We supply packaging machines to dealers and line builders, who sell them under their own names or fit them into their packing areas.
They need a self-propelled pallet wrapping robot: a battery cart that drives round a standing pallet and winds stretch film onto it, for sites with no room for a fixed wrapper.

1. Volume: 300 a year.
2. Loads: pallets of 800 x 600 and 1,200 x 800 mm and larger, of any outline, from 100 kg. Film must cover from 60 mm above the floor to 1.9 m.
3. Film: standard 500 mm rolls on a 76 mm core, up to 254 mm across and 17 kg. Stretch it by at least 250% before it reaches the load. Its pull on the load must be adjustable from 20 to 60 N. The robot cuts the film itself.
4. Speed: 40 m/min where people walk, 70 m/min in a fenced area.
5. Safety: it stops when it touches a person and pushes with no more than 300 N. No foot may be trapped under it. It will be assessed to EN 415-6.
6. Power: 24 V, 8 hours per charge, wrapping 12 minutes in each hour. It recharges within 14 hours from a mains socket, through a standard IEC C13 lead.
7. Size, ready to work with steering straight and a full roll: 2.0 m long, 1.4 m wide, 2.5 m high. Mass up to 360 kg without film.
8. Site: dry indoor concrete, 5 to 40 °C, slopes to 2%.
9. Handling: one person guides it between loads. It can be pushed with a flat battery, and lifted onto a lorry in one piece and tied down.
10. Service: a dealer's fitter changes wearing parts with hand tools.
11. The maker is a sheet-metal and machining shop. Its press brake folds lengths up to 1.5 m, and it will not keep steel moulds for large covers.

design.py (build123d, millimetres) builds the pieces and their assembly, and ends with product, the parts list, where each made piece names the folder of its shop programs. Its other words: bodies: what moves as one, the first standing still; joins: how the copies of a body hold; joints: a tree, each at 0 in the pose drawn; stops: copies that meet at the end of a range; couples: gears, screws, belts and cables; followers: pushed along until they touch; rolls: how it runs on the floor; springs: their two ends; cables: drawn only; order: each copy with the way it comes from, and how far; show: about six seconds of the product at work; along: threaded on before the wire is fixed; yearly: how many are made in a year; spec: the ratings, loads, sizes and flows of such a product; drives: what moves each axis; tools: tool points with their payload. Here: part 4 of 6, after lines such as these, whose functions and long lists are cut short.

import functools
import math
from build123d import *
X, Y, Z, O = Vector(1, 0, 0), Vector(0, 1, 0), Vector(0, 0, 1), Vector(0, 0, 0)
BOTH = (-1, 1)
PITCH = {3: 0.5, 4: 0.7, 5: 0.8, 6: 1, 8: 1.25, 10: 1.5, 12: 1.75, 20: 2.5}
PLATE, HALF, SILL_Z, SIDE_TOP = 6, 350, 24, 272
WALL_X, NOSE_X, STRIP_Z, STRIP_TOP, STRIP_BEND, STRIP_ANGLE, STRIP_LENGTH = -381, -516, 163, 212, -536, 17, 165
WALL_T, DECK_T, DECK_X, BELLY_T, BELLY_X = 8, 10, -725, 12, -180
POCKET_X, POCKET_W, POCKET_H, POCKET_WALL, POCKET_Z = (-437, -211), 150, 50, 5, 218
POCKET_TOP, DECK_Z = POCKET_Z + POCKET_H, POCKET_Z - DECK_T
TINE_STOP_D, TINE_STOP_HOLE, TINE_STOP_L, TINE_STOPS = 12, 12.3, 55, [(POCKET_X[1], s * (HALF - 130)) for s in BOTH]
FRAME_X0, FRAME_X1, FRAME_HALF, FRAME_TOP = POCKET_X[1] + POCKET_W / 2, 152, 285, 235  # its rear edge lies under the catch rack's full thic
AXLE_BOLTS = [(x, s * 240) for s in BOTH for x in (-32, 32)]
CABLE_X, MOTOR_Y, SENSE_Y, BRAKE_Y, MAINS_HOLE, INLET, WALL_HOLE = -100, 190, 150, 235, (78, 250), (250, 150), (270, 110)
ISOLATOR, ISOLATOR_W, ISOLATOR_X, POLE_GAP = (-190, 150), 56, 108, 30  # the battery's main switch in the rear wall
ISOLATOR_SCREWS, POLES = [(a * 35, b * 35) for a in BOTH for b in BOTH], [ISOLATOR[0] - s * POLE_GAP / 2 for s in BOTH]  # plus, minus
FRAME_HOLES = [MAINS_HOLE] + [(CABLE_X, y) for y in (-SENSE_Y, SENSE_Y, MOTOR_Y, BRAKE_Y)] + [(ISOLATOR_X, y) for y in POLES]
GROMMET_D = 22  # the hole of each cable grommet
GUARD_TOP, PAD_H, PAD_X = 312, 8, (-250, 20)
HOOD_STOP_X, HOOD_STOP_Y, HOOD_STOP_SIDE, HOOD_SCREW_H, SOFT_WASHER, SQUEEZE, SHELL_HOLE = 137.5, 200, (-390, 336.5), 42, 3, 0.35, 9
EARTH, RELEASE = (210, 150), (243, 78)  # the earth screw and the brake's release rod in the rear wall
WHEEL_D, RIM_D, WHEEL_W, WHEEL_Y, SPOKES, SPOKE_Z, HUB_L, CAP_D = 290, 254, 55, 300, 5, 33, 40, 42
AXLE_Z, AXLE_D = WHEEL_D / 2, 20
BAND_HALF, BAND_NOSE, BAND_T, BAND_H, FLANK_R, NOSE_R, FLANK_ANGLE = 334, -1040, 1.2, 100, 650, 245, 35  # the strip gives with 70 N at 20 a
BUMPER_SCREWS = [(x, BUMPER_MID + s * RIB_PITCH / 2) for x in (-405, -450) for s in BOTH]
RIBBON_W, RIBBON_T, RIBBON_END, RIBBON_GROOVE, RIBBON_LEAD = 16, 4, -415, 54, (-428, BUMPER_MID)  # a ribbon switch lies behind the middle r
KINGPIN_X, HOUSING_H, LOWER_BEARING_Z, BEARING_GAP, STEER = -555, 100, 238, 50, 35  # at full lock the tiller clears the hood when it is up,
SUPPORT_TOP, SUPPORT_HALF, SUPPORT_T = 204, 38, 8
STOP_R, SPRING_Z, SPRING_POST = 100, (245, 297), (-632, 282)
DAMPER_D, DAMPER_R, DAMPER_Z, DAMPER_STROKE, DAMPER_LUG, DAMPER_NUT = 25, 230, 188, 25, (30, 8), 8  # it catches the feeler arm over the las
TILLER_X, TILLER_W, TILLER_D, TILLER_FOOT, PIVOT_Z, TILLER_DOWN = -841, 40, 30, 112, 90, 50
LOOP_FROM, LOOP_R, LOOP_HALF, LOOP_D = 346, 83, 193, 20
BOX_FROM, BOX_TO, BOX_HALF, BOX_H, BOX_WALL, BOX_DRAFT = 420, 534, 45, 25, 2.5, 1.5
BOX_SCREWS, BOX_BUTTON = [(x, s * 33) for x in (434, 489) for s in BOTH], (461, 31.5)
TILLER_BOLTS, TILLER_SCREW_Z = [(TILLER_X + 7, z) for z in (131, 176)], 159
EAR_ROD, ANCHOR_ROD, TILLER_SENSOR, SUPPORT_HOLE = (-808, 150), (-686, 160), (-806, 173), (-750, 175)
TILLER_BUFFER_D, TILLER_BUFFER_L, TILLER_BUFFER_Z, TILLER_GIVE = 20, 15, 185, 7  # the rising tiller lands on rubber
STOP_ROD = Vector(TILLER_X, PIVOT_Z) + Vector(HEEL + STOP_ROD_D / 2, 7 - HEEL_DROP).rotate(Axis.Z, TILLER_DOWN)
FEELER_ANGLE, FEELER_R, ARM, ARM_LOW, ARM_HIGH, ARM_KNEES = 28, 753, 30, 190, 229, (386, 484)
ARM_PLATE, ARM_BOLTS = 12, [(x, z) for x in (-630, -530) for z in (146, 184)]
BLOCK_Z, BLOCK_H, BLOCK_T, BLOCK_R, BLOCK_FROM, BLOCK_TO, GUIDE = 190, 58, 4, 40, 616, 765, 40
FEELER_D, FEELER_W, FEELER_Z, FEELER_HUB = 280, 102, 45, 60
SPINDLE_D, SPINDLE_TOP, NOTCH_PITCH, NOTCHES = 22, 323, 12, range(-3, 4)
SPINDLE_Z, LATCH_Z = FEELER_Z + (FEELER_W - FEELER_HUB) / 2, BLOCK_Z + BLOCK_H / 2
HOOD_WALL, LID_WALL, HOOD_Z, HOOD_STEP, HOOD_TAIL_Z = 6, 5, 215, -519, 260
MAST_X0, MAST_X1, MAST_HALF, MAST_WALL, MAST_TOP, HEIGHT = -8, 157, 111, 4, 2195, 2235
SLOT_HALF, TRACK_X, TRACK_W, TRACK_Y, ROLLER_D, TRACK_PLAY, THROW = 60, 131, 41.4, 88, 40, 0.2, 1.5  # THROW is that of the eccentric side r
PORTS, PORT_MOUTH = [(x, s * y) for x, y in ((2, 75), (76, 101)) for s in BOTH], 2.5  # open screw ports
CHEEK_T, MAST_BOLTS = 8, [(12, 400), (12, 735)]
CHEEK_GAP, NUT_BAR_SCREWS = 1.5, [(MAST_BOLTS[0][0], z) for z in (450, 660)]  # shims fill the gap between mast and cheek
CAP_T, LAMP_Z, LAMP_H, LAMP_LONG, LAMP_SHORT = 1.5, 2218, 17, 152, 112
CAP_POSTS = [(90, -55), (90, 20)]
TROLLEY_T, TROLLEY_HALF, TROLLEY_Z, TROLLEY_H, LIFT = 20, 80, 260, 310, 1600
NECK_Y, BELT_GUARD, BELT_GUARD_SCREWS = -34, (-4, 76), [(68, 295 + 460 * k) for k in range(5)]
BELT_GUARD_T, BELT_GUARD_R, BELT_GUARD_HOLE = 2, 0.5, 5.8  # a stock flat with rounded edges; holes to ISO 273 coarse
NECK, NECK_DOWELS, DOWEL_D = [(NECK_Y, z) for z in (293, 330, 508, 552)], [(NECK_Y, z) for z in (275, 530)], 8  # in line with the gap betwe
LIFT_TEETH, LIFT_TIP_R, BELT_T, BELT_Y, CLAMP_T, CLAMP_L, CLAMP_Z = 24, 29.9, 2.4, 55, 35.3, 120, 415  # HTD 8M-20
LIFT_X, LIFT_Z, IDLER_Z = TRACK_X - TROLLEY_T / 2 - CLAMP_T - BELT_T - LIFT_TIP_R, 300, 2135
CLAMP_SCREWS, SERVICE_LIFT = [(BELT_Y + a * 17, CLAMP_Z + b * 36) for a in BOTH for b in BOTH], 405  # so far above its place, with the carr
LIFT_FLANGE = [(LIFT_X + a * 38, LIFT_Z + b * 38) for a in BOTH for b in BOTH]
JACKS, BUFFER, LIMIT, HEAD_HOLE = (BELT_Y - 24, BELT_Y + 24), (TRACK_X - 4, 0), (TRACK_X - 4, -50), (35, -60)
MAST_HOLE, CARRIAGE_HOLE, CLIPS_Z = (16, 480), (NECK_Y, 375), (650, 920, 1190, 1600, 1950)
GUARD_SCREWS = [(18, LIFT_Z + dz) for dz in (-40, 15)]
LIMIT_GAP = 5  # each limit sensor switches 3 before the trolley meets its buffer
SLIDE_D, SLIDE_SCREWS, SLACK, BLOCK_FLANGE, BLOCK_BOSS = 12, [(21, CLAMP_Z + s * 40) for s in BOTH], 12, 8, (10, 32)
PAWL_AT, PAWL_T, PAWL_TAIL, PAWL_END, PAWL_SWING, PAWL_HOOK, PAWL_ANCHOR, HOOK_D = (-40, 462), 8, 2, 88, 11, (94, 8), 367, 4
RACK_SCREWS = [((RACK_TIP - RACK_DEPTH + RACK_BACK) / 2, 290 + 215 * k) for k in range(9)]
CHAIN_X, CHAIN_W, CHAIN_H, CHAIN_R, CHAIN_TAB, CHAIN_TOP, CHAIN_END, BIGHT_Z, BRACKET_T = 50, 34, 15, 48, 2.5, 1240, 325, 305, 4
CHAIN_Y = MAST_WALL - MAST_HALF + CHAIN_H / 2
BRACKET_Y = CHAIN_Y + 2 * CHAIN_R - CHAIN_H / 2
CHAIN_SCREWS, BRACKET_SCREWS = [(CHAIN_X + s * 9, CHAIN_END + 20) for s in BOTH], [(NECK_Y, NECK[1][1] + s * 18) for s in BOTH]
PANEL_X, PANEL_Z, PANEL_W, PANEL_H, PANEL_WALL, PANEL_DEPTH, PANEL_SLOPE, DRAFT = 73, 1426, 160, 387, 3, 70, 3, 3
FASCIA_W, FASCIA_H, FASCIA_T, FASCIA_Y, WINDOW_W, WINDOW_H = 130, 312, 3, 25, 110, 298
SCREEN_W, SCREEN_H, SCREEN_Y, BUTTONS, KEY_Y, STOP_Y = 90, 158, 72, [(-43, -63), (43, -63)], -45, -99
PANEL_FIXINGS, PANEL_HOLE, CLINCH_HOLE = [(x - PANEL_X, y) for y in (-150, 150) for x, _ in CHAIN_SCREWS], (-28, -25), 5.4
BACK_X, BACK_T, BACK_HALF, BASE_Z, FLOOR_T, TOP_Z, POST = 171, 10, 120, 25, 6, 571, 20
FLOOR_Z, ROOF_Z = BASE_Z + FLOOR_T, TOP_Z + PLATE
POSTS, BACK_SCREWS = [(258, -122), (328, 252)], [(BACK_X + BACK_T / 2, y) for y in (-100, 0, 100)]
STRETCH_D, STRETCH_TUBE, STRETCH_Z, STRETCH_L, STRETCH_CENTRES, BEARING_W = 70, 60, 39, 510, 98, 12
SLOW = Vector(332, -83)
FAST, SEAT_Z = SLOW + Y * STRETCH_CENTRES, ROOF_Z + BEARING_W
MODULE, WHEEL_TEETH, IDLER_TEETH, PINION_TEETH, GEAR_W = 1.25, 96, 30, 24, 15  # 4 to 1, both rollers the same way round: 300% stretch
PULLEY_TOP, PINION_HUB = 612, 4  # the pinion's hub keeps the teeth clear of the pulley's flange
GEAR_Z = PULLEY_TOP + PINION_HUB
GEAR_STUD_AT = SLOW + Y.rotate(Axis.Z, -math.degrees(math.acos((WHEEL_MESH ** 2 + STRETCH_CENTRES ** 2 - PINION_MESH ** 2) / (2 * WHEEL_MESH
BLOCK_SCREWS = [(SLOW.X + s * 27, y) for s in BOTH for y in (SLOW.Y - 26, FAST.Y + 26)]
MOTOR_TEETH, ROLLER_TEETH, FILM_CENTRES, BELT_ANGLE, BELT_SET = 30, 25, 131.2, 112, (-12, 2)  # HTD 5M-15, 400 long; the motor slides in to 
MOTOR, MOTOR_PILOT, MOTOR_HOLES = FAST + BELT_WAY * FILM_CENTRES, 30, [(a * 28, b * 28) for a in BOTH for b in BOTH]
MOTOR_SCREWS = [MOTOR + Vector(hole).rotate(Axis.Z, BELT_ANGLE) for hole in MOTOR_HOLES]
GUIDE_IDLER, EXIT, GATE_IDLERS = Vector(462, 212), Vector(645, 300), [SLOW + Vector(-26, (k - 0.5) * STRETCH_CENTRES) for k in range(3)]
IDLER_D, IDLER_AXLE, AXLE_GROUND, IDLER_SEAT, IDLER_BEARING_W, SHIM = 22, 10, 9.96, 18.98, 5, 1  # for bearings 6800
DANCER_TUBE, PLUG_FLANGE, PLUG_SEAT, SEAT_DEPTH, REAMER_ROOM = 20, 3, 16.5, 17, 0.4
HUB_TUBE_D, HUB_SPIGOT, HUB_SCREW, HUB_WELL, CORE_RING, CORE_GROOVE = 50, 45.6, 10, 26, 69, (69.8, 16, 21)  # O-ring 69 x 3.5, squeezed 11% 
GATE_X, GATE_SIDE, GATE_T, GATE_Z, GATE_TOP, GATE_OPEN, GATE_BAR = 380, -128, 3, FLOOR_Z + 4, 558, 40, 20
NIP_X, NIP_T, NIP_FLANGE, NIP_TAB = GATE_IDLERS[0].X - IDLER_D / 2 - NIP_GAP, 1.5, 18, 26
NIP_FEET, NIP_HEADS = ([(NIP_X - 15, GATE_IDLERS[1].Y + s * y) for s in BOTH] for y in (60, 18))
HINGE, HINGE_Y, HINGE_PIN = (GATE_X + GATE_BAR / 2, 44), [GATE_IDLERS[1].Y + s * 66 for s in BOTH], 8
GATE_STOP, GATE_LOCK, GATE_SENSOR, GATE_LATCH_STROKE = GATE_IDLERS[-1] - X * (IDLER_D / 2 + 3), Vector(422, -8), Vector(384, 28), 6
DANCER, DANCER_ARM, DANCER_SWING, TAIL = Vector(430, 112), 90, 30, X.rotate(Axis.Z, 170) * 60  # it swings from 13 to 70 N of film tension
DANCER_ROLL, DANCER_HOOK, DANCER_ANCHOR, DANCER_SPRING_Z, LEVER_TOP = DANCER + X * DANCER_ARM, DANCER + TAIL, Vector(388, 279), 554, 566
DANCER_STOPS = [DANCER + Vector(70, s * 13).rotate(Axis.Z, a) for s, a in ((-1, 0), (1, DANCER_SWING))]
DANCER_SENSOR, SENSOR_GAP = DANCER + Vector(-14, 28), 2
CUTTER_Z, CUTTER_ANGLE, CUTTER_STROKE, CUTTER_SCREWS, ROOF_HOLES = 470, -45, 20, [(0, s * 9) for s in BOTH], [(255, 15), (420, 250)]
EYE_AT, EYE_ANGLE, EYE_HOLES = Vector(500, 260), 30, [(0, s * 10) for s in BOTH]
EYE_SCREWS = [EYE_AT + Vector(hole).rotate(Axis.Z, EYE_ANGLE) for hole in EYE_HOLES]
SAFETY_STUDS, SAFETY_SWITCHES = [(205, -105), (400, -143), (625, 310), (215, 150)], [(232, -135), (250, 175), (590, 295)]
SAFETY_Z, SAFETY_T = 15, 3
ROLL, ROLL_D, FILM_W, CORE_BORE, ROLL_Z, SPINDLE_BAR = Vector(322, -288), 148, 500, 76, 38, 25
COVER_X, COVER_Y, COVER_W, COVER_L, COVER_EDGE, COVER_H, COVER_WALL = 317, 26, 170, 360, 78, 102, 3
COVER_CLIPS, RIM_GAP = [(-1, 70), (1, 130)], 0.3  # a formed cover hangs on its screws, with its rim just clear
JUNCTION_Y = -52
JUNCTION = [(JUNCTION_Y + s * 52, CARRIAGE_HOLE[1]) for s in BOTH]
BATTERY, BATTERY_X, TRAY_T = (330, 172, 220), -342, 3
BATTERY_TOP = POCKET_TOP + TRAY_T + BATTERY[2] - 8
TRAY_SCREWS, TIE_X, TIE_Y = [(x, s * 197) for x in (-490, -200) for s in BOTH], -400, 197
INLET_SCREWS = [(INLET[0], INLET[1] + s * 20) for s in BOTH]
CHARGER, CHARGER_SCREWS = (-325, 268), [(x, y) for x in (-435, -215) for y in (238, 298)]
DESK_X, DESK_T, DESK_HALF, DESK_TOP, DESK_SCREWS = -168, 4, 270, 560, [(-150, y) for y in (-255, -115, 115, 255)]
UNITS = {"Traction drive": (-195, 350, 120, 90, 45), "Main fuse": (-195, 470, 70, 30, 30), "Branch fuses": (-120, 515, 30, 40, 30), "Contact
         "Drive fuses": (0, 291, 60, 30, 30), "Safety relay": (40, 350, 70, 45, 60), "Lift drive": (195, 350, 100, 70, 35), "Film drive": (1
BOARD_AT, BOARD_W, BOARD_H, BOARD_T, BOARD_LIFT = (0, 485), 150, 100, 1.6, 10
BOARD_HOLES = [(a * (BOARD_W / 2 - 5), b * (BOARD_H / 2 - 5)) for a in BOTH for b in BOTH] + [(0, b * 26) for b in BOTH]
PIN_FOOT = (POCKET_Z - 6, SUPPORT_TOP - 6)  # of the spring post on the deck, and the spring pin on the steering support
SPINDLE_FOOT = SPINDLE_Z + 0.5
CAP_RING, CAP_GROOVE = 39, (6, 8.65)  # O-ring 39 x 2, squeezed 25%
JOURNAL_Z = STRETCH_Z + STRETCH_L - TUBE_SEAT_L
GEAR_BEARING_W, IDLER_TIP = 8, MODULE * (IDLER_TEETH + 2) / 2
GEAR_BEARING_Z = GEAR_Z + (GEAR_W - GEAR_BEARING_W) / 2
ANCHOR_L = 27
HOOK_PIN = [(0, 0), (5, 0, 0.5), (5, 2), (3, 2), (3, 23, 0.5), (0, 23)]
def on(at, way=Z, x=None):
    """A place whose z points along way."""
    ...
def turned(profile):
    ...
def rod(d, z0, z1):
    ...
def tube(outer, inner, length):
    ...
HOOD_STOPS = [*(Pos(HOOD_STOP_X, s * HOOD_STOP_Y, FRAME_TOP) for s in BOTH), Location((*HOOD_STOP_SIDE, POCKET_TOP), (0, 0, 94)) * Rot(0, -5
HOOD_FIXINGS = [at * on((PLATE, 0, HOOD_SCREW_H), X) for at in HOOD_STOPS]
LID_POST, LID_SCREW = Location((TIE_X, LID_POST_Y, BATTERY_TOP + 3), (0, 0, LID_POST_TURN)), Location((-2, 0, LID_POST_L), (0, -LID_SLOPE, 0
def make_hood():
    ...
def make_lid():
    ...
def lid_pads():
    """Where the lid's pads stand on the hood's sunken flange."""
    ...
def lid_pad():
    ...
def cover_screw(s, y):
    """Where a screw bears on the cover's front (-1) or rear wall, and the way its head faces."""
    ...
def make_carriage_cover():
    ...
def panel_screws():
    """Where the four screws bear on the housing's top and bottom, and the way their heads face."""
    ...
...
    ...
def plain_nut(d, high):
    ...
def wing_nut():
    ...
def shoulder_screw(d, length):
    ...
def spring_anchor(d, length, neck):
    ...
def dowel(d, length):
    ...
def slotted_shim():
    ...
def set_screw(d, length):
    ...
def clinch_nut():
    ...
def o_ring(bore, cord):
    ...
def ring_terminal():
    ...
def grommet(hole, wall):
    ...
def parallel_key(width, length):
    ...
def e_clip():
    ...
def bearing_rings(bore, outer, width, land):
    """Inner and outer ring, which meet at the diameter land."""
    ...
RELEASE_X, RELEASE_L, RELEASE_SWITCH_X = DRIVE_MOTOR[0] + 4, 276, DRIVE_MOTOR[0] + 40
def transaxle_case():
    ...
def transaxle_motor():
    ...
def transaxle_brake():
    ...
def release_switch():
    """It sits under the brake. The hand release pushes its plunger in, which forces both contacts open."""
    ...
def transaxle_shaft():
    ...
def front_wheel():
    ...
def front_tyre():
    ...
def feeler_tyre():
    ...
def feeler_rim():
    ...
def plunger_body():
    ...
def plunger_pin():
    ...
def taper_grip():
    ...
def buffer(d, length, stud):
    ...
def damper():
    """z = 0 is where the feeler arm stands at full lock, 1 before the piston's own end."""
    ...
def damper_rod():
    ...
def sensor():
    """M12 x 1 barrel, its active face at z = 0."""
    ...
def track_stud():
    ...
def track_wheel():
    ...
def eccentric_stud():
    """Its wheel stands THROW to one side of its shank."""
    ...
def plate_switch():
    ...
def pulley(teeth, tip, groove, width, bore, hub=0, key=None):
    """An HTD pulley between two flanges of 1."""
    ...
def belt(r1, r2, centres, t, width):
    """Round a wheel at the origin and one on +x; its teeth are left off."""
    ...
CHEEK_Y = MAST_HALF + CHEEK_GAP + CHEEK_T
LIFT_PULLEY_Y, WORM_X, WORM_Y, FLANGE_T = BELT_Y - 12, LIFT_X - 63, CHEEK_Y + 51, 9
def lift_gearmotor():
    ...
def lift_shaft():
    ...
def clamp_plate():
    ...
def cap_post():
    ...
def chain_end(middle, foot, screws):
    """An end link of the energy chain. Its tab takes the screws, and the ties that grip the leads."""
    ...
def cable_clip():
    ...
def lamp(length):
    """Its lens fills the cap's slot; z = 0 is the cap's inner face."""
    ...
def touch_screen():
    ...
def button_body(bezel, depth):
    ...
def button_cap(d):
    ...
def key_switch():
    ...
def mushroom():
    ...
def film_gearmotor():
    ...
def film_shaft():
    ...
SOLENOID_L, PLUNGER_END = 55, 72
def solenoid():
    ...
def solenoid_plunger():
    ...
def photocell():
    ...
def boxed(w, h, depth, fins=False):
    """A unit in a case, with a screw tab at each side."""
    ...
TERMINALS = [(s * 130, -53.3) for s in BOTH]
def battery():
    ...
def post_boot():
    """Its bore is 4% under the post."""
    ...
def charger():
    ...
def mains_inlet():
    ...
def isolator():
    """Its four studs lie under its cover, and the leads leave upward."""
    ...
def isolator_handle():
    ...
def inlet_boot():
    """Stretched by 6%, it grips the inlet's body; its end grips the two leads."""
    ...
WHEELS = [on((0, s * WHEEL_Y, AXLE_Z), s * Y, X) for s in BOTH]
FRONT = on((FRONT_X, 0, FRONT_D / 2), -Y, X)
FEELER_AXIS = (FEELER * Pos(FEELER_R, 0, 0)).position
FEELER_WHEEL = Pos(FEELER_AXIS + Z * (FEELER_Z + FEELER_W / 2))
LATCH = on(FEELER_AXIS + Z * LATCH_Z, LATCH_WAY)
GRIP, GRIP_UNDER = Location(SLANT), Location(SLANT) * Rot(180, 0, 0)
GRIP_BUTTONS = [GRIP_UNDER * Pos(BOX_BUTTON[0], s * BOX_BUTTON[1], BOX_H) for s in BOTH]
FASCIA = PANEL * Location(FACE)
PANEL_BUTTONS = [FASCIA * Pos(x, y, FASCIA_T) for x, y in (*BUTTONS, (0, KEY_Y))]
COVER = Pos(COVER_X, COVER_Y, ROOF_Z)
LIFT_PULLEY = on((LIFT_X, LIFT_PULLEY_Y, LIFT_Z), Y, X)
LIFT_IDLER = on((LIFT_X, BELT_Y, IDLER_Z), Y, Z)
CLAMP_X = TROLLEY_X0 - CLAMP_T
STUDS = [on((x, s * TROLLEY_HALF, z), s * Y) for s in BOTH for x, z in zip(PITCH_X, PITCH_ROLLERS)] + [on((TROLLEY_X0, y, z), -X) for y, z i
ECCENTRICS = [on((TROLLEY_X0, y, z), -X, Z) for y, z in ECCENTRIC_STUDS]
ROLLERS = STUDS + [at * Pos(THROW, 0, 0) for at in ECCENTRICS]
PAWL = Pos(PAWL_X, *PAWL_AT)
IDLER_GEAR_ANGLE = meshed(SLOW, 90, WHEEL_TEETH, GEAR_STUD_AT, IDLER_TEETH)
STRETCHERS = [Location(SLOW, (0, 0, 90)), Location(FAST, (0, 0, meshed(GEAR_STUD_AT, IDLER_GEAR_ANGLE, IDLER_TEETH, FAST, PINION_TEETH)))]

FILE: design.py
IDLERS = [*((spot, FLOOR_Z, LONG_AXLE) for spot in (GUIDE_IDLER, EXIT)), *((spot, GATE_Z + GATE_T, SHORT_AXLE) for spot in SWINGING_AXLES)]
GATE_LATCH = Pos(GATE_LOCK + Z * (GATE_TOP - 5))
CUTTER_WAY = X.rotate(Axis.Z, CUTTER_ANGLE)
CUTTER = on(Vector(*POSTS[1], CUTTER_Z) + CUTTER_WAY * POST / 2, CUTTER_WAY, Z.cross(CUTTER_WAY))
BLADE_SHIELD = CUTTER * Pos(0, 0, SOLENOID_L - 14)
BLADE = CUTTER * on((0, 0, PLUNGER_END - 8), X, Z)
DESK = DESK_X + DESK_T
BOARD = on((DESK_X + BOARD_LIFT, *BOARD_AT), X, Y)
BATTERIES = [Location((BATTERY_X, s * (BATTERY[1] / 2 + 0.3), POCKET_TOP + TRAY_T), (0, 0, 90 - 90 * s)) for s in BOTH]
MOTOR_TIP, ROLLER_TIP = 23.3, 19.3
LAMPS = [on((MAST_X0 + CAP_T, 0, LAMP_Z), -X, Y), on((MAST_X1 - CAP_T, 0, LAMP_Z), X, Y), *(on((MAST_MID, s * (MAST_HALF - CAP_T), LAMP_Z), s * Y, X) for s in BOTH)]
DAMPER = Location((KINGPIN_X, 0, 0), (0, 0, 90 + FEELER_ANGLE - STEER)) * on((DAMPER_R, -ARM / 2, DAMPER_Z), -Y, X)
DAMPER_WAY = DAMPER.z_axis.direction
MAIN_SWITCH = on((FRAME_X1 - 4, *ISOLATOR), X, Y)
EYE = Location(EYE_AT + Z * ROOF_Z, (0, 0, EYE_ANGLE))
LIMIT_SENSORS = [on((*LIMIT, TROLLEY_Z - LIMIT_GAP), -Z), Pos(*LIMIT, TROLLEY_Z + TROLLEY_H + LIFT + LIMIT_GAP)]
GUARD_SENSORS = [Pos(GATE_SENSOR + Z * (GATE_TOP + PLATE + SENSOR_GAP)), on((TILLER_SENSOR[0], SOCKET_HALF + SENSOR_GAP, TILLER_SENSOR[1]), Y)]
DANCER_READER = Pos(DANCER_SENSOR + Z * (LEVER_TOP + SENSOR_GAP))
SENSOR_NUTS = [*(at * Pos(0, 0, 14) for at in LIMIT_SENSORS), Pos(GATE_SENSOR + Z * ROOF_Z), on((TILLER_SENSOR[0], SUPPORT_HALF, TILLER_SENSOR[1]), Y),
               Pos(DANCER_SENSOR + Z * ROOF_Z), *(Pos(*spot, FLOOR_Z) for spot in SAFETY_SWITCHES)]
GROMMETS = [*(Pos(*spot, FRAME_TOP - PLATE) for spot in FRAME_HOLES), Pos(*HEAD_HOLE, MAST_TOP), PANEL * Pos(*PANEL_HOLE, -MAST_WALL), *(Pos(*spot, TOP_Z) for spot in ROOF_HOLES)]
WALL_GROMMETS = [*(on((WALL_X, s * WALL_HOLE[0], WALL_HOLE[1]), X) for s in BOTH), on((SUPPORT_HOLE[0], SUPPORT_HALF - SUPPORT_T, SUPPORT_HOLE[1]), Y)]
COVER_SCREWS = [PANEL * on(*screw) for screw in panel_screws()] + [COVER * on(*cover_screw(*clip)) for clip in COVER_CLIPS]
CLINCH_NUTS = [at * on(Z * -depth, -Z) for at, depth in zip(COVER_SCREWS, [PANEL_WALL + 2.1] * 4 + [COVER_WALL + 2] * 2)] + [on((FLUTE_X + MAST_WALL + 2, y, z), X) for y, z in GUARD_SCREWS]
CLINCH_NUTS += [on((*spot, TOP_Z - NIP_T), -Z) for spot in NIP_HEADS]
EARTH_STUD = on((FRAME_X1 - 8, *EARTH), -X, -Z)
TIES = [(TIE_X, s * TIE_Y) for s in BOTH]
POSTS_TOP = [(at * Pos(*spot, BATTERY[2] - 8)).position for at in BATTERIES for spot in TERMINALS]
SHELL_FIXINGS = [*((at, HOOD_WALL) for at in HOOD_FIXINGS), (LID_POST * LID_SCREW, LID_WALL)]


def hooked(spring):
    a, b = SPRINGS[spring][-1]
    return on(a, b - a)


def each(places, piece):
    return [place * piece for place in places]


def down(spots, z):
    """Screws driven from above."""
    return [Pos(*tuple(spot)[:2], z) for spot in spots]


def up(spots, z):
    return [on((*tuple(spot)[:2], z), -Z) for spot in spots]


def sideways(spots, y):
    """Screws at (x, z) whose heads face away from the centre line."""
    return [on((x, y, z), Y * math.copysign(1, y)) for x, z in spots]


def lengthways(spots, x, way):
    return [on((x, y, z), X * way) for y, z in spots]


def idler_ends(length, below):
    """Where a thing of this length lies at both ends of each idler: inside its tube, or so far beyond it."""
    return [Pos(spot + Z * (z + SHIM + dz)) for spot, z, axle in IDLERS for dz in (-below, idler_length(axle) - length + below)]


if __name__ == "__main__":
    kingpin_inner, kingpin_outer = bearing_rings(25, 52, 15, 33.6)
    roller_inner, roller_outer = bearing_rings(20, 42, BEARING_W, 27)
    idler_inner, idler_outer = bearing_rings(IDLER_AXLE, 19, IDLER_BEARING_W, 12.9)
    gear_inner, gear_outer = bearing_rings(10, 26, GEAR_BEARING_W, 15.1)
    kingpin_bearings = down([(KINGPIN_X, 0)], LOWER_BEARING_Z) + down([(KINGPIN_X, 0)], LOWER_BEARING_Z + 15 + BEARING_GAP)
    roller_bearings = [Pos(spot + Z * z) for spot in (SLOW, FAST) for z in (STRETCH_Z - 3, ROOF_Z)]
    assembly = Compound(children=[
        Pos() * make_left_side(),  # Left side-1
        Pos() * make_right_side(),  # Right side-1
        Pos(POCKET_X[0], 0, POCKET_Z + POCKET_H / 2) * make_front_pocket(),  # Front pocket-1
        Pos(POCKET_X[1], 0, POCKET_Z + POCKET_H / 2) * make_rear_pocket(),  # Rear pocket-1
        *each(down(TINE_STOPS, POCKET_TOP - 1), make_tine_stop()),  # Tine stop
        Pos() * make_front_wall(),  # Front wall-1
        Pos() * make_belly_plate(),  # Belly plate-1
        Pos() * make_front_deck(),  # Front deck-1
        DAMPER * Pos(0, 0, DAMPER_LUG[0]) * make_damper_lug(),  # Damper lug-1
        DAMPER * damper(),  # Steering damper-1
        DAMPER * damper_rod(),  # Damper rod-1
        *each([DAMPER * Pos(0, 0, z) for z in (DAMPER_LUG[0] - DAMPER_NUT, sum(DAMPER_LUG))], plain_nut(DAMPER_D, DAMPER_NUT)),  # Damper nut
        Pos() * make_rear_frame(),  # Rear frame-1
        *each([Pos(0, -FRAME_HALF - PLATE, 0), Pos(0, FRAME_HALF, 0)], make_frame_web()),  # Frame web
        Pos() * make_rear_wall(),  # Rear wall-1
        *each([Location((PAD_X[1], 0, 0), (0, 0, a)) for a in (180, 0)], make_wheel_guard()),  # Wheel guard
        *each(HOOD_STOPS, make_hood_stop()),  # Hood stop
        *each([Pos(0, -CHEEK_Y, 0), Pos(0, CHEEK_Y - CHEEK_T, 0)], make_mast_cheek()),  # Mast cheek
        Pos() * make_lifting_beam(),  # Lifting beam-1
        *each([Pos(0, BAND_T - BAND_HALF, 0), Pos(0, BAND_HALF - BAND_T - PLATE, 0)], make_bumper_lug()),  # Bumper lug
        Pos(KINGPIN_X, 0, POCKET_Z) * make_kingpin_housing(),  # Kingpin housing-1
        Pos(*SPRING_POST, PIN_FOOT[0]) * make_spring_post(),  # Spring post-1
        Pos(KINGPIN_X - STOP_R, 0, PIN_FOOT[1]) * make_spring_pin(),  # Spring pin-1
        Pos() * make_bumper_strip(),  # Bumper strip-1
        Pos() * make_bumper(),  # Bumper-1
        *each([at for s in BOTH for at in sideways(BUMPER_SCREWS, s * BAND_HALF)], button_screw(6, 8)),  # Bumper screw
        Pos() * along_strip(RIBBON_W, RIBBON_END),  # Bumper switch-1
        Pos() * transaxle_case(),  # Transaxle case-1
        Pos() * transaxle_motor(),  # Transaxle motor-1
        Pos() * transaxle_brake(),  # Transaxle brake-1
        Pos() * release_switch(),  # Release switch-1
        on((RELEASE_X - 9 + RELEASE_L, *RELEASE), X) * rod(6, -RELEASE_L, 0),  # Release rod-1
        on((RELEASE_X, *RELEASE), X) * plain_nut(6, 5.2),  # Release nut-1
        on((FRAME_X1 - 4, *RELEASE), X, Y) * wing_nut(),  # Wing nut-1
        *each(WHEELS, transaxle_shaft()),  # Transaxle shaft
        *each(down(AXLE_BOLTS, FRAME_TOP), hex_bolt(10, 25)),  # Transaxle bolt
        *each([at * Pos(AXLE_D / 2 - 3.5, 0, 4) for at in WHEELS], parallel_key(6, 32)),  # Wheel key
        *each(WHEELS, make_rear_wheel()),  # Rear wheel
        *each(WHEELS, make_rear_tyre()),  # Rear tyre
        *each([at * Pos(0, 0, HUB_L) for at in WHEELS] + up([FEELER_AXIS], SPINDLE_Z) + down([ROLL], ROLL_TOP + 1), tube(30, 8.4, 3)),  # End washer
        *each([at * Pos(0, 0, HUB_L + 3) for at in WHEELS] + up([FEELER_AXIS], SPINDLE_Z - 3) + down([ROLL], ROLL_TOP + 4), button_screw(8, 16)),  # End screw
        *each([at * Pos(0, 0, HUB_L) for at in WHEELS], make_hub_cap()),  # Hub cap
        *each([at * Pos(0, 0, HUB_L + sum(CAP_GROOVE) / 2) for at in WHEELS], o_ring(CAP_RING, 2)),  # Cap ring
        Pos() * make_steering_support(),  # Steering support-1
        Pos() * make_steering_side(),  # Steering side-1
        Pos(TILLER_BACK + TILLER_BUFFER_L, 0, 0) * make_buffer_tab(),  # Buffer tab-1
        on((TILLER_BACK + TILLER_BUFFER_L, 0, TILLER_BUFFER_Z), -X) * buffer(TILLER_BUFFER_D, TILLER_BUFFER_L, 10),  # Tiller buffer-1
        Pos(KINGPIN_X, 0, SUPPORT_TOP - SUPPORT_T) * make_kingpin(),  # Kingpin-1
        on((STOP_ROD.X, -SUPPORT_HALF, STOP_ROD.Y), Y) * make_stop_rod(),  # Stop rod-1
        on((ANCHOR_ROD[0], -SUPPORT_HALF, ANCHOR_ROD[1]), Y) * make_anchor_rod(),  # Anchor rod-1
        *each(kingpin_bearings, kingpin_inner),  # Kingpin inner ring
        *each(kingpin_bearings, kingpin_outer),  # Kingpin outer ring
        Pos(KINGPIN_X, 0, LOWER_BEARING_Z + 15) * make_kingpin_spacer(),  # Kingpin spacer-1
        Pos(KINGPIN_X, 0, POCKET_Z + HOUSING_H) * tube(32, 21, 6),  # Kingpin washer-1
        Pos(KINGPIN_X, 0, POCKET_Z + HOUSING_H + 6) * lock_nut(20),  # Kingpin nut-1
        *each([Pos(0, 0, z - SPRING_Z[0]) * hooked("Steering spring") for z in SPRING_Z], make_steering_spring()),  # Steering spring
        FRONT * front_wheel(),  # Front wheel-1
        FRONT * front_tyre(),  # Front tyre-1
        FRONT * Pos(0, 0, SUPPORT_T - SUPPORT_HALF) * tube(24, 12.2, 2 * (SUPPORT_HALF - SUPPORT_T)),  # Front wheel sleeve-1
        FRONT * Pos(0, 0, SUPPORT_HALF) * hex_bolt(12, 100),  # Front axle-1
        FRONT * Rot(180, 0, 0) * Pos(0, 0, SUPPORT_HALF) * lock_nut(12),  # Front axle nut-1
        Pos() * make_tiller_socket(),  # Tiller socket-1
        Pos() * make_socket_side(),  # Socket side-1
        on((EAR_ROD[0], -TILLER_W / 2 - SOCKET_T, EAR_ROD[1]), Y) * make_ear_rod(),  # Ear rod-1
        *each([on((TILLER_X, s * (SUPPORT_HALF - SUPPORT_T - 0.2), PIVOT_Z), -s * Y) for s in BOTH], make_tiller_bush()),  # Tiller bush
        on((TILLER_X, -SUPPORT_HALF - 4, PIVOT_Z), Y) * make_tiller_pin(),  # Tiller pin-1
        on((TILLER_X, SUPPORT_HALF + 0.32, PIVOT_Z), Y, X) * e_clip(),  # Tiller clip-1
        hooked("Tiller spring") * make_tiller_spring(),  # Tiller spring-1
        Pos() * make_tiller(),  # Tiller-1
        *each([on((x, -TILLER_W / 2, z), Y) for x, z in TILLER_BOLTS], make_tiller_sleeve()),  # Tiller sleeve
        *each([at * Pos(LOOP_FROM, 0, 0) for at in (GRIP, GRIP_UNDER)], make_grip_loop()),  # Grip loop
        *each(sideways(TILLER_BOLTS, -SOCKET_HALF), button_screw(8, 60)),  # Tiller bolt
        *each(sideways(TILLER_BOLTS, SOCKET_HALF), lock_nut(8)),  # Tiller nut
        on((SOCKET_X, 0, TILLER_SCREW_Z), -X) * pan_screw(4.8, 9.5, 9.1, 3.9),  # Tiller screw-1
        GRIP * make_switch_box_top(),  # Switch box top-1
        GRIP_UNDER * make_switch_box_bottom(),  # Switch box bottom-1
        *each([GRIP_UNDER * Pos(x, y, 4) for x, y in BOX_SCREWS], pan_screw(3.5, 16, 6.6, 2.9)),  # Box screw
        *each(GRIP_BUTTONS, button_body(20, 32)),  # Travel button
        *each(GRIP_BUTTONS, button_cap(14)),  # Travel button cap
        *each([at * Pos(0, 0, -BOX_WALL - 3) for at in GRIP_BUTTONS] + [at * Pos(0, 0, -FASCIA_T - 3) for at in PANEL_BUTTONS], tube(19, 16, 3)),  # Button nut
        Pos() * make_arm_plate(),  # Arm plate-1
        *each(sideways(ARM_BOLTS, SUPPORT_HALF + ARM_PLATE), hex_bolt(8, 20)),  # Arm bolt
        FEELER * Pos(ARM_ROOT, 0, ARM_LOW) * make_arm_root(),  # Arm root-1
        FEELER * Pos(ARM_KNEES[0], 0, ARM_LOW) * Rot(0, -ARM_RISE, 0) * make_arm_rise(),  # Arm rise-1
        FEELER * Pos(ARM_KNEES[1], 0, ARM_HIGH) * make_arm_tip(),  # Arm tip-1
        *each([FEELER * Pos(0, 0, z) for z in (BLOCK_Z, BLOCK_Z + BLOCK_H - BLOCK_T)], make_block_plate()),  # Block plate
        FEELER * Pos(0, 0, BLOCK_Z + BLOCK_T) * make_block_band(),  # Block band-1
        FEELER * Pos(FEELER_R, 0, BLOCK_Z + BLOCK_T) * make_spindle_guide(),  # Spindle guide-1
        *each([LATCH, GATE_LATCH], plunger_body()),  # Plunger body
        *each([LATCH, GATE_LATCH], plunger_pin()),  # Plunger pin
        Pos(GATE_LOCK + Z * ROOF_Z) * plain_nut(12, 6),  # Plunger nut-1
        FEELER * Pos(FEELER_R, 0, SPINDLE_FOOT) * make_feeler_spindle(),  # Feeler spindle-1
        Pos(FEELER_AXIS + Z * SPINDLE_TOP) * taper_grip(),  # Feeler grip-1
        Pos(FEELER_AXIS + Z * SPINDLE_Z) * tube(28, 20.05, FEELER_HUB),  # Feeler sleeve-1
        FEELER_WHEEL * feeler_rim(),  # Feeler rim-1
        FEELER_WHEEL * feeler_tyre(),  # Feeler tyre-1
        Pos() * make_mast(),  # Mast-1

        *each([Pos(0, -INNER, 0), Pos(0, INNER - 12, 0)], make_nut_bar()),  # Nut bar
        *each([at for s in BOTH for at in sideways(NUT_BAR_SCREWS, s * MAST_HALF)], sunk_screw(4, 12)),  # Nut bar screw
        *each([on((x, s * MAST_HALF, z), s * Y, X) for s in BOTH for x, z in MAST_BOLTS], slotted_shim()),  # Mast shim
        *each([at for s in BOTH for at in sideways(MAST_BOLTS, s * CHEEK_Y)], button_screw(10, 25)),  # Mast bolt
        Pos(0, 0, MAST_TOP) * make_head_plate(),  # Head plate-1
        *each(down(PORTS, MAST_TOP + PLATE), cap_screw(6, 20)),  # Head screw
        *each(down(CAP_POSTS, MAST_TOP + PLATE), cap_post()),  # Cap post
        Pos() * make_mast_cap(),  # Mast cap-1
        *each(down(CAP_POSTS, HEIGHT), button_screw(6, 12)),  # Cap screw
        *each(LAMPS[:2], lamp(LAMP_LONG)),  # Long lamp
        *each(LAMPS[2:], lamp(LAMP_SHORT)),  # Short lamp
        *each(down([BUFFER], FRAME_TOP) + up([BUFFER], MAST_TOP), buffer(25, TROLLEY_Z - FRAME_TOP, 18)),  # Buffer
        *each(LIMIT_SENSORS, sensor()),  # Limit sensor
        *each([Pos(FLUTE_X + MAST_WALL, 0, z) for z in CLIPS_Z], cable_clip()),  # Cable clip
        Pos() * chain_end(CHAIN_Y, CHAIN_TOP, [(PANEL_X + u, PANEL_Z + v) for u, v in PANEL_FIXINGS[:2]]),  # Energy chain-1
        Pos() * chain_end(CHAIN_Y + 2 * CHAIN_R, CHAIN_END, CHAIN_SCREWS),  # Chain end-1
        Pos() * make_chain_bracket(),  # Chain bracket-1
        *each([on((x, BRACKET_Y + CHAIN_TAB, z), Y) for x, z in CHAIN_SCREWS], button_screw(5, 8)),  # Chain screw
        *each(lengthways(BRACKET_SCREWS, TROLLEY_X0 - BRACKET_T, -1), cap_screw(6, 16)),  # Bracket screw
        on((TROLLEY_X0, *CARRIAGE_HOLE), X) * make_cable_sleeve(),  # Cable sleeve-1
        Pos() * lift_gearmotor(),  # Lift gearmotor-1
        LIFT_PULLEY * lift_shaft(),  # Lift shaft-1
        *each(sideways(LIFT_FLANGE, CHEEK_Y + FLANGE_T), hex_bolt(6, 16)),  # Lift motor screw
        LIFT_PULLEY * Pos(9 - 3.5, 0, 4) * parallel_key(6, 28),  # Lift key-1
        LIFT_PULLEY * pulley(LIFT_TEETH, LIFT_TIP_R, 5.4, 22, 18, 12, (6, 2.8)),  # Lift pulley-1
        Pos() * make_pulley_guard(),  # Pulley guard-1
        *each(lengthways(GUARD_SCREWS, FLUTE_X, -1), button_screw(4, 10)),  # Pulley guard screw
        Pos() * make_belt_guard(),  # Belt guard-1
        *each(lengthways(BELT_GUARD_SCREWS, MAST_X1 + BELT_GUARD_T, 1), button_screw(5, 8)),  # Belt guard screw
        LIFT_IDLER * make_idler_axle(),  # Idler axle-1
        LIFT_IDLER * Pos(0, 0, -20) * tube(28, 20.05, 40),  # Lift idler sleeve-1
        LIFT_IDLER * Pos(0, 0, -12) * pulley(LIFT_TEETH, LIFT_TIP_R, 5.4, 22, 28.1),  # Lift idler-1
        *each(down([(LIFT_X, y) for y in JACKS], MAST_TOP + PLATE), hex_bolt(8, 80)),  # Jack screw
        *each(up([(LIFT_X, y) for y in JACKS], MAST_TOP), plain_nut(8, 6.8)),  # Jack nut
        on((LIFT_X, BELT_Y - 10, LIFT_Z), Y, Z) * belt(LIFT_TIP_R, LIFT_TIP_R, IDLER_Z - LIFT_Z, BELT_T, 20),  # Lift belt-1
        Pos() * make_trolley(),  # Trolley-1
        *each(STUDS, track_stud()),  # Track stud
        *each(STUDS, track_wheel()),  # Track wheel
        *each(ECCENTRICS, eccentric_stud()),  # Eccentric stud
        *each(ROLLERS[len(STUDS):], track_wheel()),  # Eccentric wheel
        *each(lengthways(ECCENTRIC_STUDS, TROLLEY_X1, 1), plain_nut(8, 6.8)),  # Eccentric nut
        Pos(CLAMP_X, 0, 0) * make_belt_block(),  # Belt block-1
        Pos(CLAMP_X - BELT_T - 8, 0, 0) * clamp_plate(),  # Clamp plate-1
        *each(lengthways(CLAMP_SCREWS, CLAMP_X + BLOCK_FLANGE, 1), button_screw(6, 20)),  # Clamp screw
        *each(lengthways(SLIDE_SCREWS, CLAMP_X + BLOCK_X - SLIDE_SEAT + 25, 1), shoulder_screw(SLIDE_D, 25)),  # Slide screw
        PAWL * make_pawl(),  # Pawl-1
        on((TROLLEY_X1, *PAWL_AT), X) * tube(18, SLIDE_D + 0.1, PAWL_X - TROLLEY_X1),  # Pawl washer-1
        on((TROLLEY_X0 + 30, *PAWL_AT), X) * shoulder_screw(SLIDE_D, 30),  # Pawl pivot-1
        on((TROLLEY_X0, *PAWL_AT), -X) * lock_nut(10),  # Pawl nut-1
        on((TRACK_X, *ANCHOR_PIN), X) * spring_anchor(6, 20, PAWL_X + PAWL_T / 2 - TRACK_X),  # Pawl anchor-1
        PAWL * on((PAWL_T / 2, PAWL_END - HOOK_SEAT, PAWL_HOOK[1]), Y) * spring_anchor(HOOK_D, 16, PAWL_HOOK[0] - PAWL_END + HOOK_SEAT),  # Pawl hook-1
        hooked("Pawl spring") * make_pawl_spring(),  # Pawl spring-1
        Pos() * make_catch_rack(),  # Catch rack-1
        *each(lengthways(RACK_SCREWS, MAST_X1, 1), button_screw(5, 12)),  # Rack screw
        *each(lengthways(NECK_DOWELS, TROLLEY_X0, 1), dowel(DOWEL_D, 60)),  # Neck dowel
        Pos(TROLLEY_X1, 0, 0) * make_neck_block(),  # Neck block-1
        *each(lengthways(NECK, BACK_X + BACK_T, 1), cap_screw(8, 55)),  # Neck screw
        PANEL * make_panel_back(),  # Panel back-1
        *each([PANEL * at for at in down(PANEL_FIXINGS, 2)], button_screw(5, 16)),  # Panel back screw
        *each([PANEL * at for at in up(PANEL_FIXINGS[:2], -MAST_WALL - CHAIN_TAB) + up(PANEL_FIXINGS[2:], -MAST_WALL)], lock_nut(5)),  # Panel back nut
        PANEL * make_panel_housing(),  # Panel housing-1
        *each(COVER_SCREWS, button_screw(4, 8)),  # Cover screw
        *each(CLINCH_NUTS, clinch_nut()),  # Clinch nut
        FASCIA * make_fascia(),  # Fascia-1
        FASCIA * Pos(0, SCREEN_Y, 0) * touch_screen(),  # Touch screen-1
        *each(PANEL_BUTTONS[:2], button_body(27, 28)),  # Panel button
        PANEL_BUTTONS[0] * button_cap(19),  # Red cap-1
        PANEL_BUTTONS[1] * button_cap(19),  # Green cap-1
        PANEL_BUTTONS[2] * key_switch(),  # Key switch-1
        FASCIA * Pos(0, STOP_Y, FASCIA_T) * turned([(11.15, 0), (25, 0), (25, 3, 1), (11.15, 3)]),  # Stop disc-1
        FASCIA * Pos(0, STOP_Y, FASCIA_T + 3) * mushroom(),  # Stop button-1
        FASCIA * Pos(0, STOP_Y, -4) * tube(28, 22, 4),  # Stop nut-1
        Pos() * make_carriage_floor(),  # Carriage floor-1
        Pos() * make_carriage_back(),  # Carriage back-1
        *each([Location((*spot, 0), (0, 0, a)) for spot, a in zip(POSTS, (0, CUTTER_ANGLE + 90))], make_carriage_post()),  # Carriage post
        Pos(ROLL) * make_roll_spindle(),  # Roll spindle-1
        Pos() * make_carriage_roof(),  # Carriage roof-1
        *each(down(BACK_SCREWS + MOTOR_SCREWS, ROOF_Z), cap_screw(6, 16)),  # Roof screw
        *each(down(POSTS, ROOF_Z), cap_screw(8, 20)),  # Post screw
        Pos(0, 0, ROOF_Z) * make_bearing_block(),  # Bearing block-1
        *each(down(BLOCK_SCREWS, SEAT_Z), button_screw(6, 20)),  # Block screw
        *each(down([SLOW, FAST], FLOOR_Z), make_roller_stub()),  # Roller stub
        *each(up([*FIXED_AXLES, SLOW, FAST], BASE_Z), sunk_screw(6, 16)),  # Floor screw
        *each(roller_bearings, roller_inner),  # Roller inner ring
        *each(roller_bearings, roller_outer),  # Roller outer ring
        *each([at * Pos(0, 0, STRETCH_Z - 3) for at in STRETCHERS], make_roller_foot()),  # Roller foot
        *each([at * Pos(0, 0, STRETCH_Z) for at in STRETCHERS], make_roller_tube()),  # Roller tube
        *each([at * Pos(0, 0, STRETCH_Z) for at in STRETCHERS], make_roller_sleeve()),  # Roller sleeve
        *each([at * Pos(0, 0, JOURNAL_Z) for at in STRETCHERS], make_roller_journal()),  # Roller journal
        *each([at * Pos(5, 0, SEAT_Z + 3) for at in STRETCHERS], parallel_key(5, JOURNAL_KEY[1] - JOURNAL_KEY[0])),  # Roller key
        STRETCHERS[0] * Pos(0, 0, SEAT_Z) * make_gear_wheel(),  # Gear wheel-1
        STRETCHERS[1] * Pos(0, 0, PULLEY_TOP) * make_pinion(),  # Pinion-1
        Location(GEAR_STUD_AT + Z * GEAR_Z, (0, 0, IDLER_GEAR_ANGLE)) * make_idler_gear(),  # Idler gear-1
        Pos(GEAR_STUD_AT + Z * SEAT_Z) * make_gear_stud(),  # Gear stud-1
        Pos(GEAR_STUD_AT + Z * GEAR_BEARING_Z) * gear_inner,  # Gear inner ring-1
        Pos(GEAR_STUD_AT + Z * GEAR_BEARING_Z) * gear_outer,  # Gear outer ring-1
        Pos(GEAR_STUD_AT + Z * (GEAR_BEARING_Z + GEAR_BEARING_W)) * tube(14, 6.4, 3),  # Gear washer-1
        Pos(GEAR_STUD_AT + Z * (GEAR_BEARING_Z + GEAR_BEARING_W + 3)) * cap_screw(6, 60),  # Gear screw-1
        STRETCHERS[1] * on(Z * PULLEY_TOP, -Z, X) * pulley(ROLLER_TEETH, ROLLER_TIP, 3.2, 17, 16, 4, (5, 2.3)),  # Roller pulley-1
        Location(MOTOR + Z * TOP_Z, (0, 0, BELT_ANGLE)) * film_gearmotor(),  # Film gearmotor-1
        Pos(MOTOR + Z * TOP_Z) * film_shaft(),  # Film shaft-1
        Pos(MOTOR + Vector(5, 0, SEAT_Z + 3)) * parallel_key(5, 16),  # Motor key-1
        on(MOTOR + Z * PULLEY_TOP, -Z, X) * pulley(MOTOR_TEETH, MOTOR_TIP, 3.2, 17, 16, 4, (5, 2.3)),  # Motor pulley-1
        on(MOTOR + Z * (PULLEY_TOP - 17), Z, FAST - MOTOR) * belt(MOTOR_TIP, ROLLER_TIP, FILM_CENTRES, 1.7, 15),  # Film belt-1
        *each(down([SLOW, FAST], GEAR_Z + GEAR_W) + down([MOTOR], PULLEY_TOP) + [LIFT_PULLEY * Rot(180, 0, 0)], tube(22, 6.6, 2)),  # Shaft washer
        *each(down([SLOW, FAST], GEAR_Z + GEAR_W + 2) + down([MOTOR], PULLEY_TOP + 2) + [LIFT_PULLEY * Rot(180, 0, 0) * Pos(0, 0, 2)], button_screw(6, 12)),  # Shaft screw
        *each(down(FIXED_AXLES, FLOOR_Z), make_long_axle()),  # Long axle
        *each(down(SWINGING_AXLES, GATE_Z + GATE_T), make_short_axle()),  # Short axle
        *each(down(FIXED_AXLES, ROOF_Z), button_screw(6, 16)),  # Long axle screw
        *each([at for spot in SWINGING_AXLES for at in up([spot], GATE_Z) + down([spot], GATE_TOP)], button_screw(6, 12)),  # Short axle screw
        *each(down([GUIDE_IDLER, EXIT], FLOOR_Z + SHIM), make_long_idler()),  # Long idler
        *each(down(SWINGING_AXLES, GATE_Z + GATE_T + SHIM), make_short_idler()),  # Short idler
        *each(idler_ends(IDLER_BEARING_W, 0), idler_inner),  # Idler inner ring
        *each(idler_ends(IDLER_BEARING_W, 0), idler_outer),  # Idler outer ring
        *each(idler_ends(SHIM, SHIM), tube(13, IDLER_AXLE + 0.1, SHIM)),  # Idler shim
        *each(down([DANCER], FLOOR_Z) + up([DANCER], FLOOR_Z + DANCER_L + 2 * PLUG_FLANGE), make_idler_plug()),  # Idler plug
        Pos() * make_nip_guard(),  # Nip guard-1
        *each(down(NIP_FEET, FLOOR_Z + NIP_T), button_screw(4, 6)),  # Nip foot screw
        *each(down(NIP_HEADS, ROOF_Z), button_screw(4, 12)),  # Nip head screw
        Pos() * make_gate(),  # Gate-1
        on((HINGE[0], HINGE_Y[0], HINGE[1]), Y) * make_gate_bar(),  # Gate bar-1
        Pos() * make_gate_striker(),  # Gate striker-1
        *each([Pos(0, HINGE_Y[0] - PLATE - 1, 0), Pos(0, HINGE_Y[1] + 1, 0)], make_gate_lug()),  # Gate lug
        *each([on((HINGE[0], y + s * (PLATE + 2), HINGE[1]), s * Y) for s, y in zip(BOTH, HINGE_Y)], shoulder_screw(HINGE_PIN, PLATE + 2)),  # Gate pin
        Pos(GATE_STOP + Z * ROOF_Z) * hex_bolt(6, 25),  # Gate stop-1
        Pos(DANCER + Z * (FLOOR_Z + PLUG_FLANGE)) * make_dancer_tube(),  # Dancer tube-1
        *each(down([DANCER], GATE_Z) + down([DANCER], GATE_TOP - GATE_T), make_dancer_arm()),  # Dancer arm
        Pos(DANCER + Z * (LEVER_TOP - GATE_T)) * make_dancer_lever(),  # Dancer lever-1
        Pos(DANCER_HOOK + Z * (LEVER_TOP - HOOK_PIN[-1][1])) * make_dancer_hook(),  # Dancer hook-1
        *each(down(DANCER_STOPS, ROOF_Z), hex_bolt(6, 25)),  # Dancer stop
        Pos(DANCER_ANCHOR + Z * (TOP_Z - ANCHOR_L)) * make_dancer_anchor(),  # Dancer anchor-1
        Pos(DANCER_ANCHOR + Z * ROOF_Z) * button_screw(6, 12),  # Anchor screw-1
        hooked("Dancer spring") * make_dancer_spring(),  # Dancer spring-1
        DANCER_READER * sensor(),  # Dancer sensor-1
        *each(GUARD_SENSORS, sensor()),  # Guard sensor
        *each(SENSOR_NUTS, plain_nut(12, 6)),  # Sensor nut
        *each(GROMMETS, grommet(GROMMET_D, PLATE)),  # Grommet
        *each(WALL_GROMMETS, grommet(GROMMET_D, WALL_T)),  # Wall grommet
        *each(lengthways([(s * MAST_HOLE[0], MAST_HOLE[1]) for s in BOTH], FLUTE_X, 1), grommet(24, MAST_WALL)),  # Mast grommet
        CUTTER * solenoid(),  # Cutter solenoid-1
        *each([CUTTER * at for at in up(CUTTER_SCREWS, -POST)], cap_screw(4, 30)),  # Cutter screw
        CUTTER * solenoid_plunger(),  # Cutter plunger-1
        BLADE * make_blade(),  # Blade-1
        BLADE * Pos(BLADE_HOLE, 0, 1) * cap_screw(3, 6),  # Blade screw-1
        BLADE_SHIELD * make_blade_guard(),  # Blade guard-1
        BLADE_SHIELD * on((21, 0, 7), X) * set_screw(4, 6),  # Guard screw-1
        EYE * photocell(),  # Photocell-1
        *each(down(EYE_SCREWS, ROOF_Z + 20), cap_screw(4, 25)),  # Photocell screw
        Pos() * make_safety_plate(),  # Safety plate-1
        *each(down(SAFETY_STUDS, SAFETY_Z), rod(6, 0, 30)),  # Safety stud
        *each(down(SAFETY_STUDS, FLOOR_Z), lock_nut(6)),  # Safety nut
        *each(down(SAFETY_SWITCHES, BASE_Z), plate_switch()),  # Plate switch
        *each(down(SAFETY_SWITCHES, SAFETY_Z + SAFETY_T), turned([(0, 0), (3, 0, 1), (3, 22), (0, 22)])),  # Switch plunger
        on((BACK_X + BACK_T, JUNCTION_Y, JUNCTION[0][1]), X, Y) * boxed(88, 70, 36),  # Junction box-1
        COVER * make_carriage_cover(),  # Carriage cover-1
        *each([Location((COVER_X, y, ROOF_Z), (0, 0, 90 - 90 * s)) for s, y in COVER_CLIPS], make_cover_clip()),  # Cover clip
        *each(down([clip_foot(*clip) for clip in COVER_CLIPS], ROOF_Z + 2) + lengthways(JUNCTION, BACK_X + BACK_T + 3, 1) + lengthways(unit_screws(), DESK + 3, 1), cap_screw(4, 8)),  # Unit screw
        Pos(ROLL + Z * FLOOR_Z) * make_drag_felt(),  # Drag felt-1
        Pos(ROLL + Z * (FLOOR_Z + 2)) * make_lower_hub(),  # Lower hub-1
        Pos(ROLL + Z * HUB_TUBE_Z) * make_hub_tube(),  # Hub tube-1
        *each([Pos(ROLL + Z * HUB_TUBE_Z) * at for at in lengthways(HUB_SCREWS, HUB_TUBE_D / 2, 1)], pan_screw(3.5, 9.5, 6.6, 2.9)),  # Hub screw
        on(ROLL + Z * ROLL_TOP, -Z, X) * make_upper_hub(),  # Upper hub-1
        Pos(ROLL + Z * (FLOOR_Z + 2 + sum(CORE_GROOVE[1:]) / 2)) * o_ring(CORE_GROOVE[0], 3.5),  # Core ring-1
        Pos(ROLL + Z * (ROLL_TOP - HUB_WELL)) * tube(33, SPINDLE_BAR + 0.2, 1.5),  # Thrust washer-1
        hooked("Drag spring") * make_drag_spring(),  # Drag spring-1
        Pos(ROLL + Z * ROLL_Z) * tube(90, CORE_BORE, FILM_W + 8),  # Film core-1
        Pos(ROLL + Z * (ROLL_Z + 4)) * tube(ROLL_D, 90, FILM_W),  # Film-1
        Pos(0, 0, POCKET_TOP) * make_battery_tray(),  # Battery tray-1
        *each(BATTERIES, battery()),  # Battery
        *each([Pos(at) for at in POSTS_TOP], post_boot()),  # Post boot
        Pos(TIE_X, 0, BATTERY_TOP) * make_battery_bar(),  # Battery bar-1
        *each(down(TIES, POCKET_TOP - POCKET_WALL + 235), rod(5, -235, 0)),  # Tie rod
        *each(down(TIES, POCKET_TOP + TRAY_T), plain_nut(5, 4.7)),  # Jam nut
        *each(down(TIES, BATTERY_TOP + 3), lock_nut(5)),  # Tie nut
        Pos(0, 0, POCKET_TOP) * charger(),  # Charger-1
        on((FRAME_X1 - 4, *INLET), X, Z) * mains_inlet(),  # Mains inlet-1
        on((FRAME_X1 - 8, *INLET), X, Z) * inlet_boot(),  # Inlet boot-1
        *each(lengthways(INLET_SCREWS, FRAME_X1 - 1, 1), pan_screw(3, 8, 5.6, 2.4)),  # Inlet screw
        MAIN_SWITCH * isolator(),  # Isolator-1
        MAIN_SWITCH * isolator_handle(),  # Isolator handle-1

        *each([MAIN_SWITCH * at for at in down(ISOLATOR_SCREWS, 4)], button_screw(4, 10)),  # Isolator screw
        EARTH_STUD * ring_terminal(),  # Earth terminal-1
        EARTH_STUD * Pos(0, 0, 0.8) * pan_screw(4, 6, 8, 3.1),  # Earth screw-1
        Pos() * make_control_plate(),  # Control plate-1
        *each(down(TRAY_SCREWS + CHARGER_SCREWS, POCKET_TOP + 3), button_screw(5, 8)),  # Deck screw
        *each(down(DESK_SCREWS, POCKET_TOP + DESK_T), hex_bolt(5, 10)),  # Plate screw
        on((DESK, *UNITS["Traction drive"][:2]), X, Y) * boxed(*UNITS["Traction drive"][2:], fins=True),  # Traction drive-1
        on((DESK, *UNITS["Main fuse"][:2]), X, Y) * boxed(*UNITS["Main fuse"][2:]),  # Main fuse-1
        on((DESK, *UNITS["Branch fuses"][:2]), X, Y) * boxed(*UNITS["Branch fuses"][2:]),  # Branch fuses-1
        on((DESK, *UNITS["Contactor"][:2]), X, Y) * boxed(*UNITS["Contactor"][2:]),  # Contactor-1
        on((DESK, *UNITS["Drive fuses"][:2]), X, Y) * boxed(*UNITS["Drive fuses"][2:]),  # Drive fuses-1
        on((DESK, *UNITS["Safety relay"][:2]), X, Y) * boxed(*UNITS["Safety relay"][2:]),  # Safety relay-1
        on((DESK, *UNITS["Lift drive"][:2]), X, Y) * boxed(*UNITS["Lift drive"][2:], fins=True),  # Lift drive-1
        on((DESK, *UNITS["Film drive"][:2]), X, Y) * boxed(*UNITS["Film drive"][2:], fins=True),  # Film drive-1
        *each([BOARD * at for at in down(BOARD_HOLES, -BOARD_LIFT)], tube(4.2, 3, BOARD_LIFT)),  # Board standoff
        BOARD * make_control_board(),  # Control board-1
        *each([BOARD * at for at in down(BOARD_HOLES, BOARD_T)], pan_screw(3, 8, 5.6, 2.4)),  # Board screw
        *each([Pos(x, s * y, z) for s in BOTH for x, y, z in ((PAD_X[0], HALF + 1, SIDE_TOP), (PAD_X[1], HALF + 1, GUARD_TOP))], make_hood_pad()),  # Hood pad
        Pos() * make_hood(),  # Hood-1
        *each(lid_pads(), lid_pad()),  # Lid pad
        Pos() * make_lid(),  # Lid-1
        LID_POST * make_lid_post(),  # Lid post-1
        *each([at * Pos(0, 0, dz) for at, wall in SHELL_FIXINGS for dz in (0, SOFT_WASHER + wall - 2 * SQUEEZE)], tube(14, 6.4, SOFT_WASHER)),  # Shell washer
        *each([at * Pos(0, 0, 2 * (SOFT_WASHER - SQUEEZE) + wall) for at, wall in SHELL_FIXINGS], button_screw(6, 16)),  # Shell screw
    ])


def copies(name, *numbers):
    """copies("Pin", 3) names Pin-1 to Pin-3; copies("Pin", 2, 3) Pin-2 and Pin-3."""
    return [f"{name}-{k}" for k in range(numbers[0] if len(numbers) > 1 else 1, numbers[-1] + 1)]


def first(*names):
    return [f"{name}-1" for name in names]


def made(material, finish, *names, **more):
    return {name: {"folder": name.lower().replace(" ", "_"), "material": material, "finish": finish, **more} for name in names}


def bought(what, finish=None, material=None, grams=None, **more):
    return {"bought": what, **{k: v for k, v in dict(finish=finish, material=material, grams=grams).items() if v}, **more}


def thread(male, d, a, b, pitch=None):
    return {"male": male, "d": d, "pitch": pitch or PITCH[d], "from": list(Vector(a)), "to": list(Vector(b))}


S235, S355, FREE_CUTTING, ALU, ACETAL = "mild steel S235", "structural steel S355", "free-cutting steel 11SMnPb30", "aluminium 6061-T6", "acetal (POM)"
BLACK, BLUE, ZINC, PLASTIC, RUBBER = "#2a2a2d paint", "#16377e paint", "zinc steel", "#1c1c1e plastic", "#262626 rubber"
TRANSAXLE = "geared DC motor 24 V 400 W, 36 to 1, in a transaxle with two-channel pulse sensor, spring-applied brake of 3 N m and a positive-break switch on its hand release"
LIFT_MOTOR = "self-locking worm gear motor 24 V 250 W, 1750 rpm, 100 to 1, with encoder"
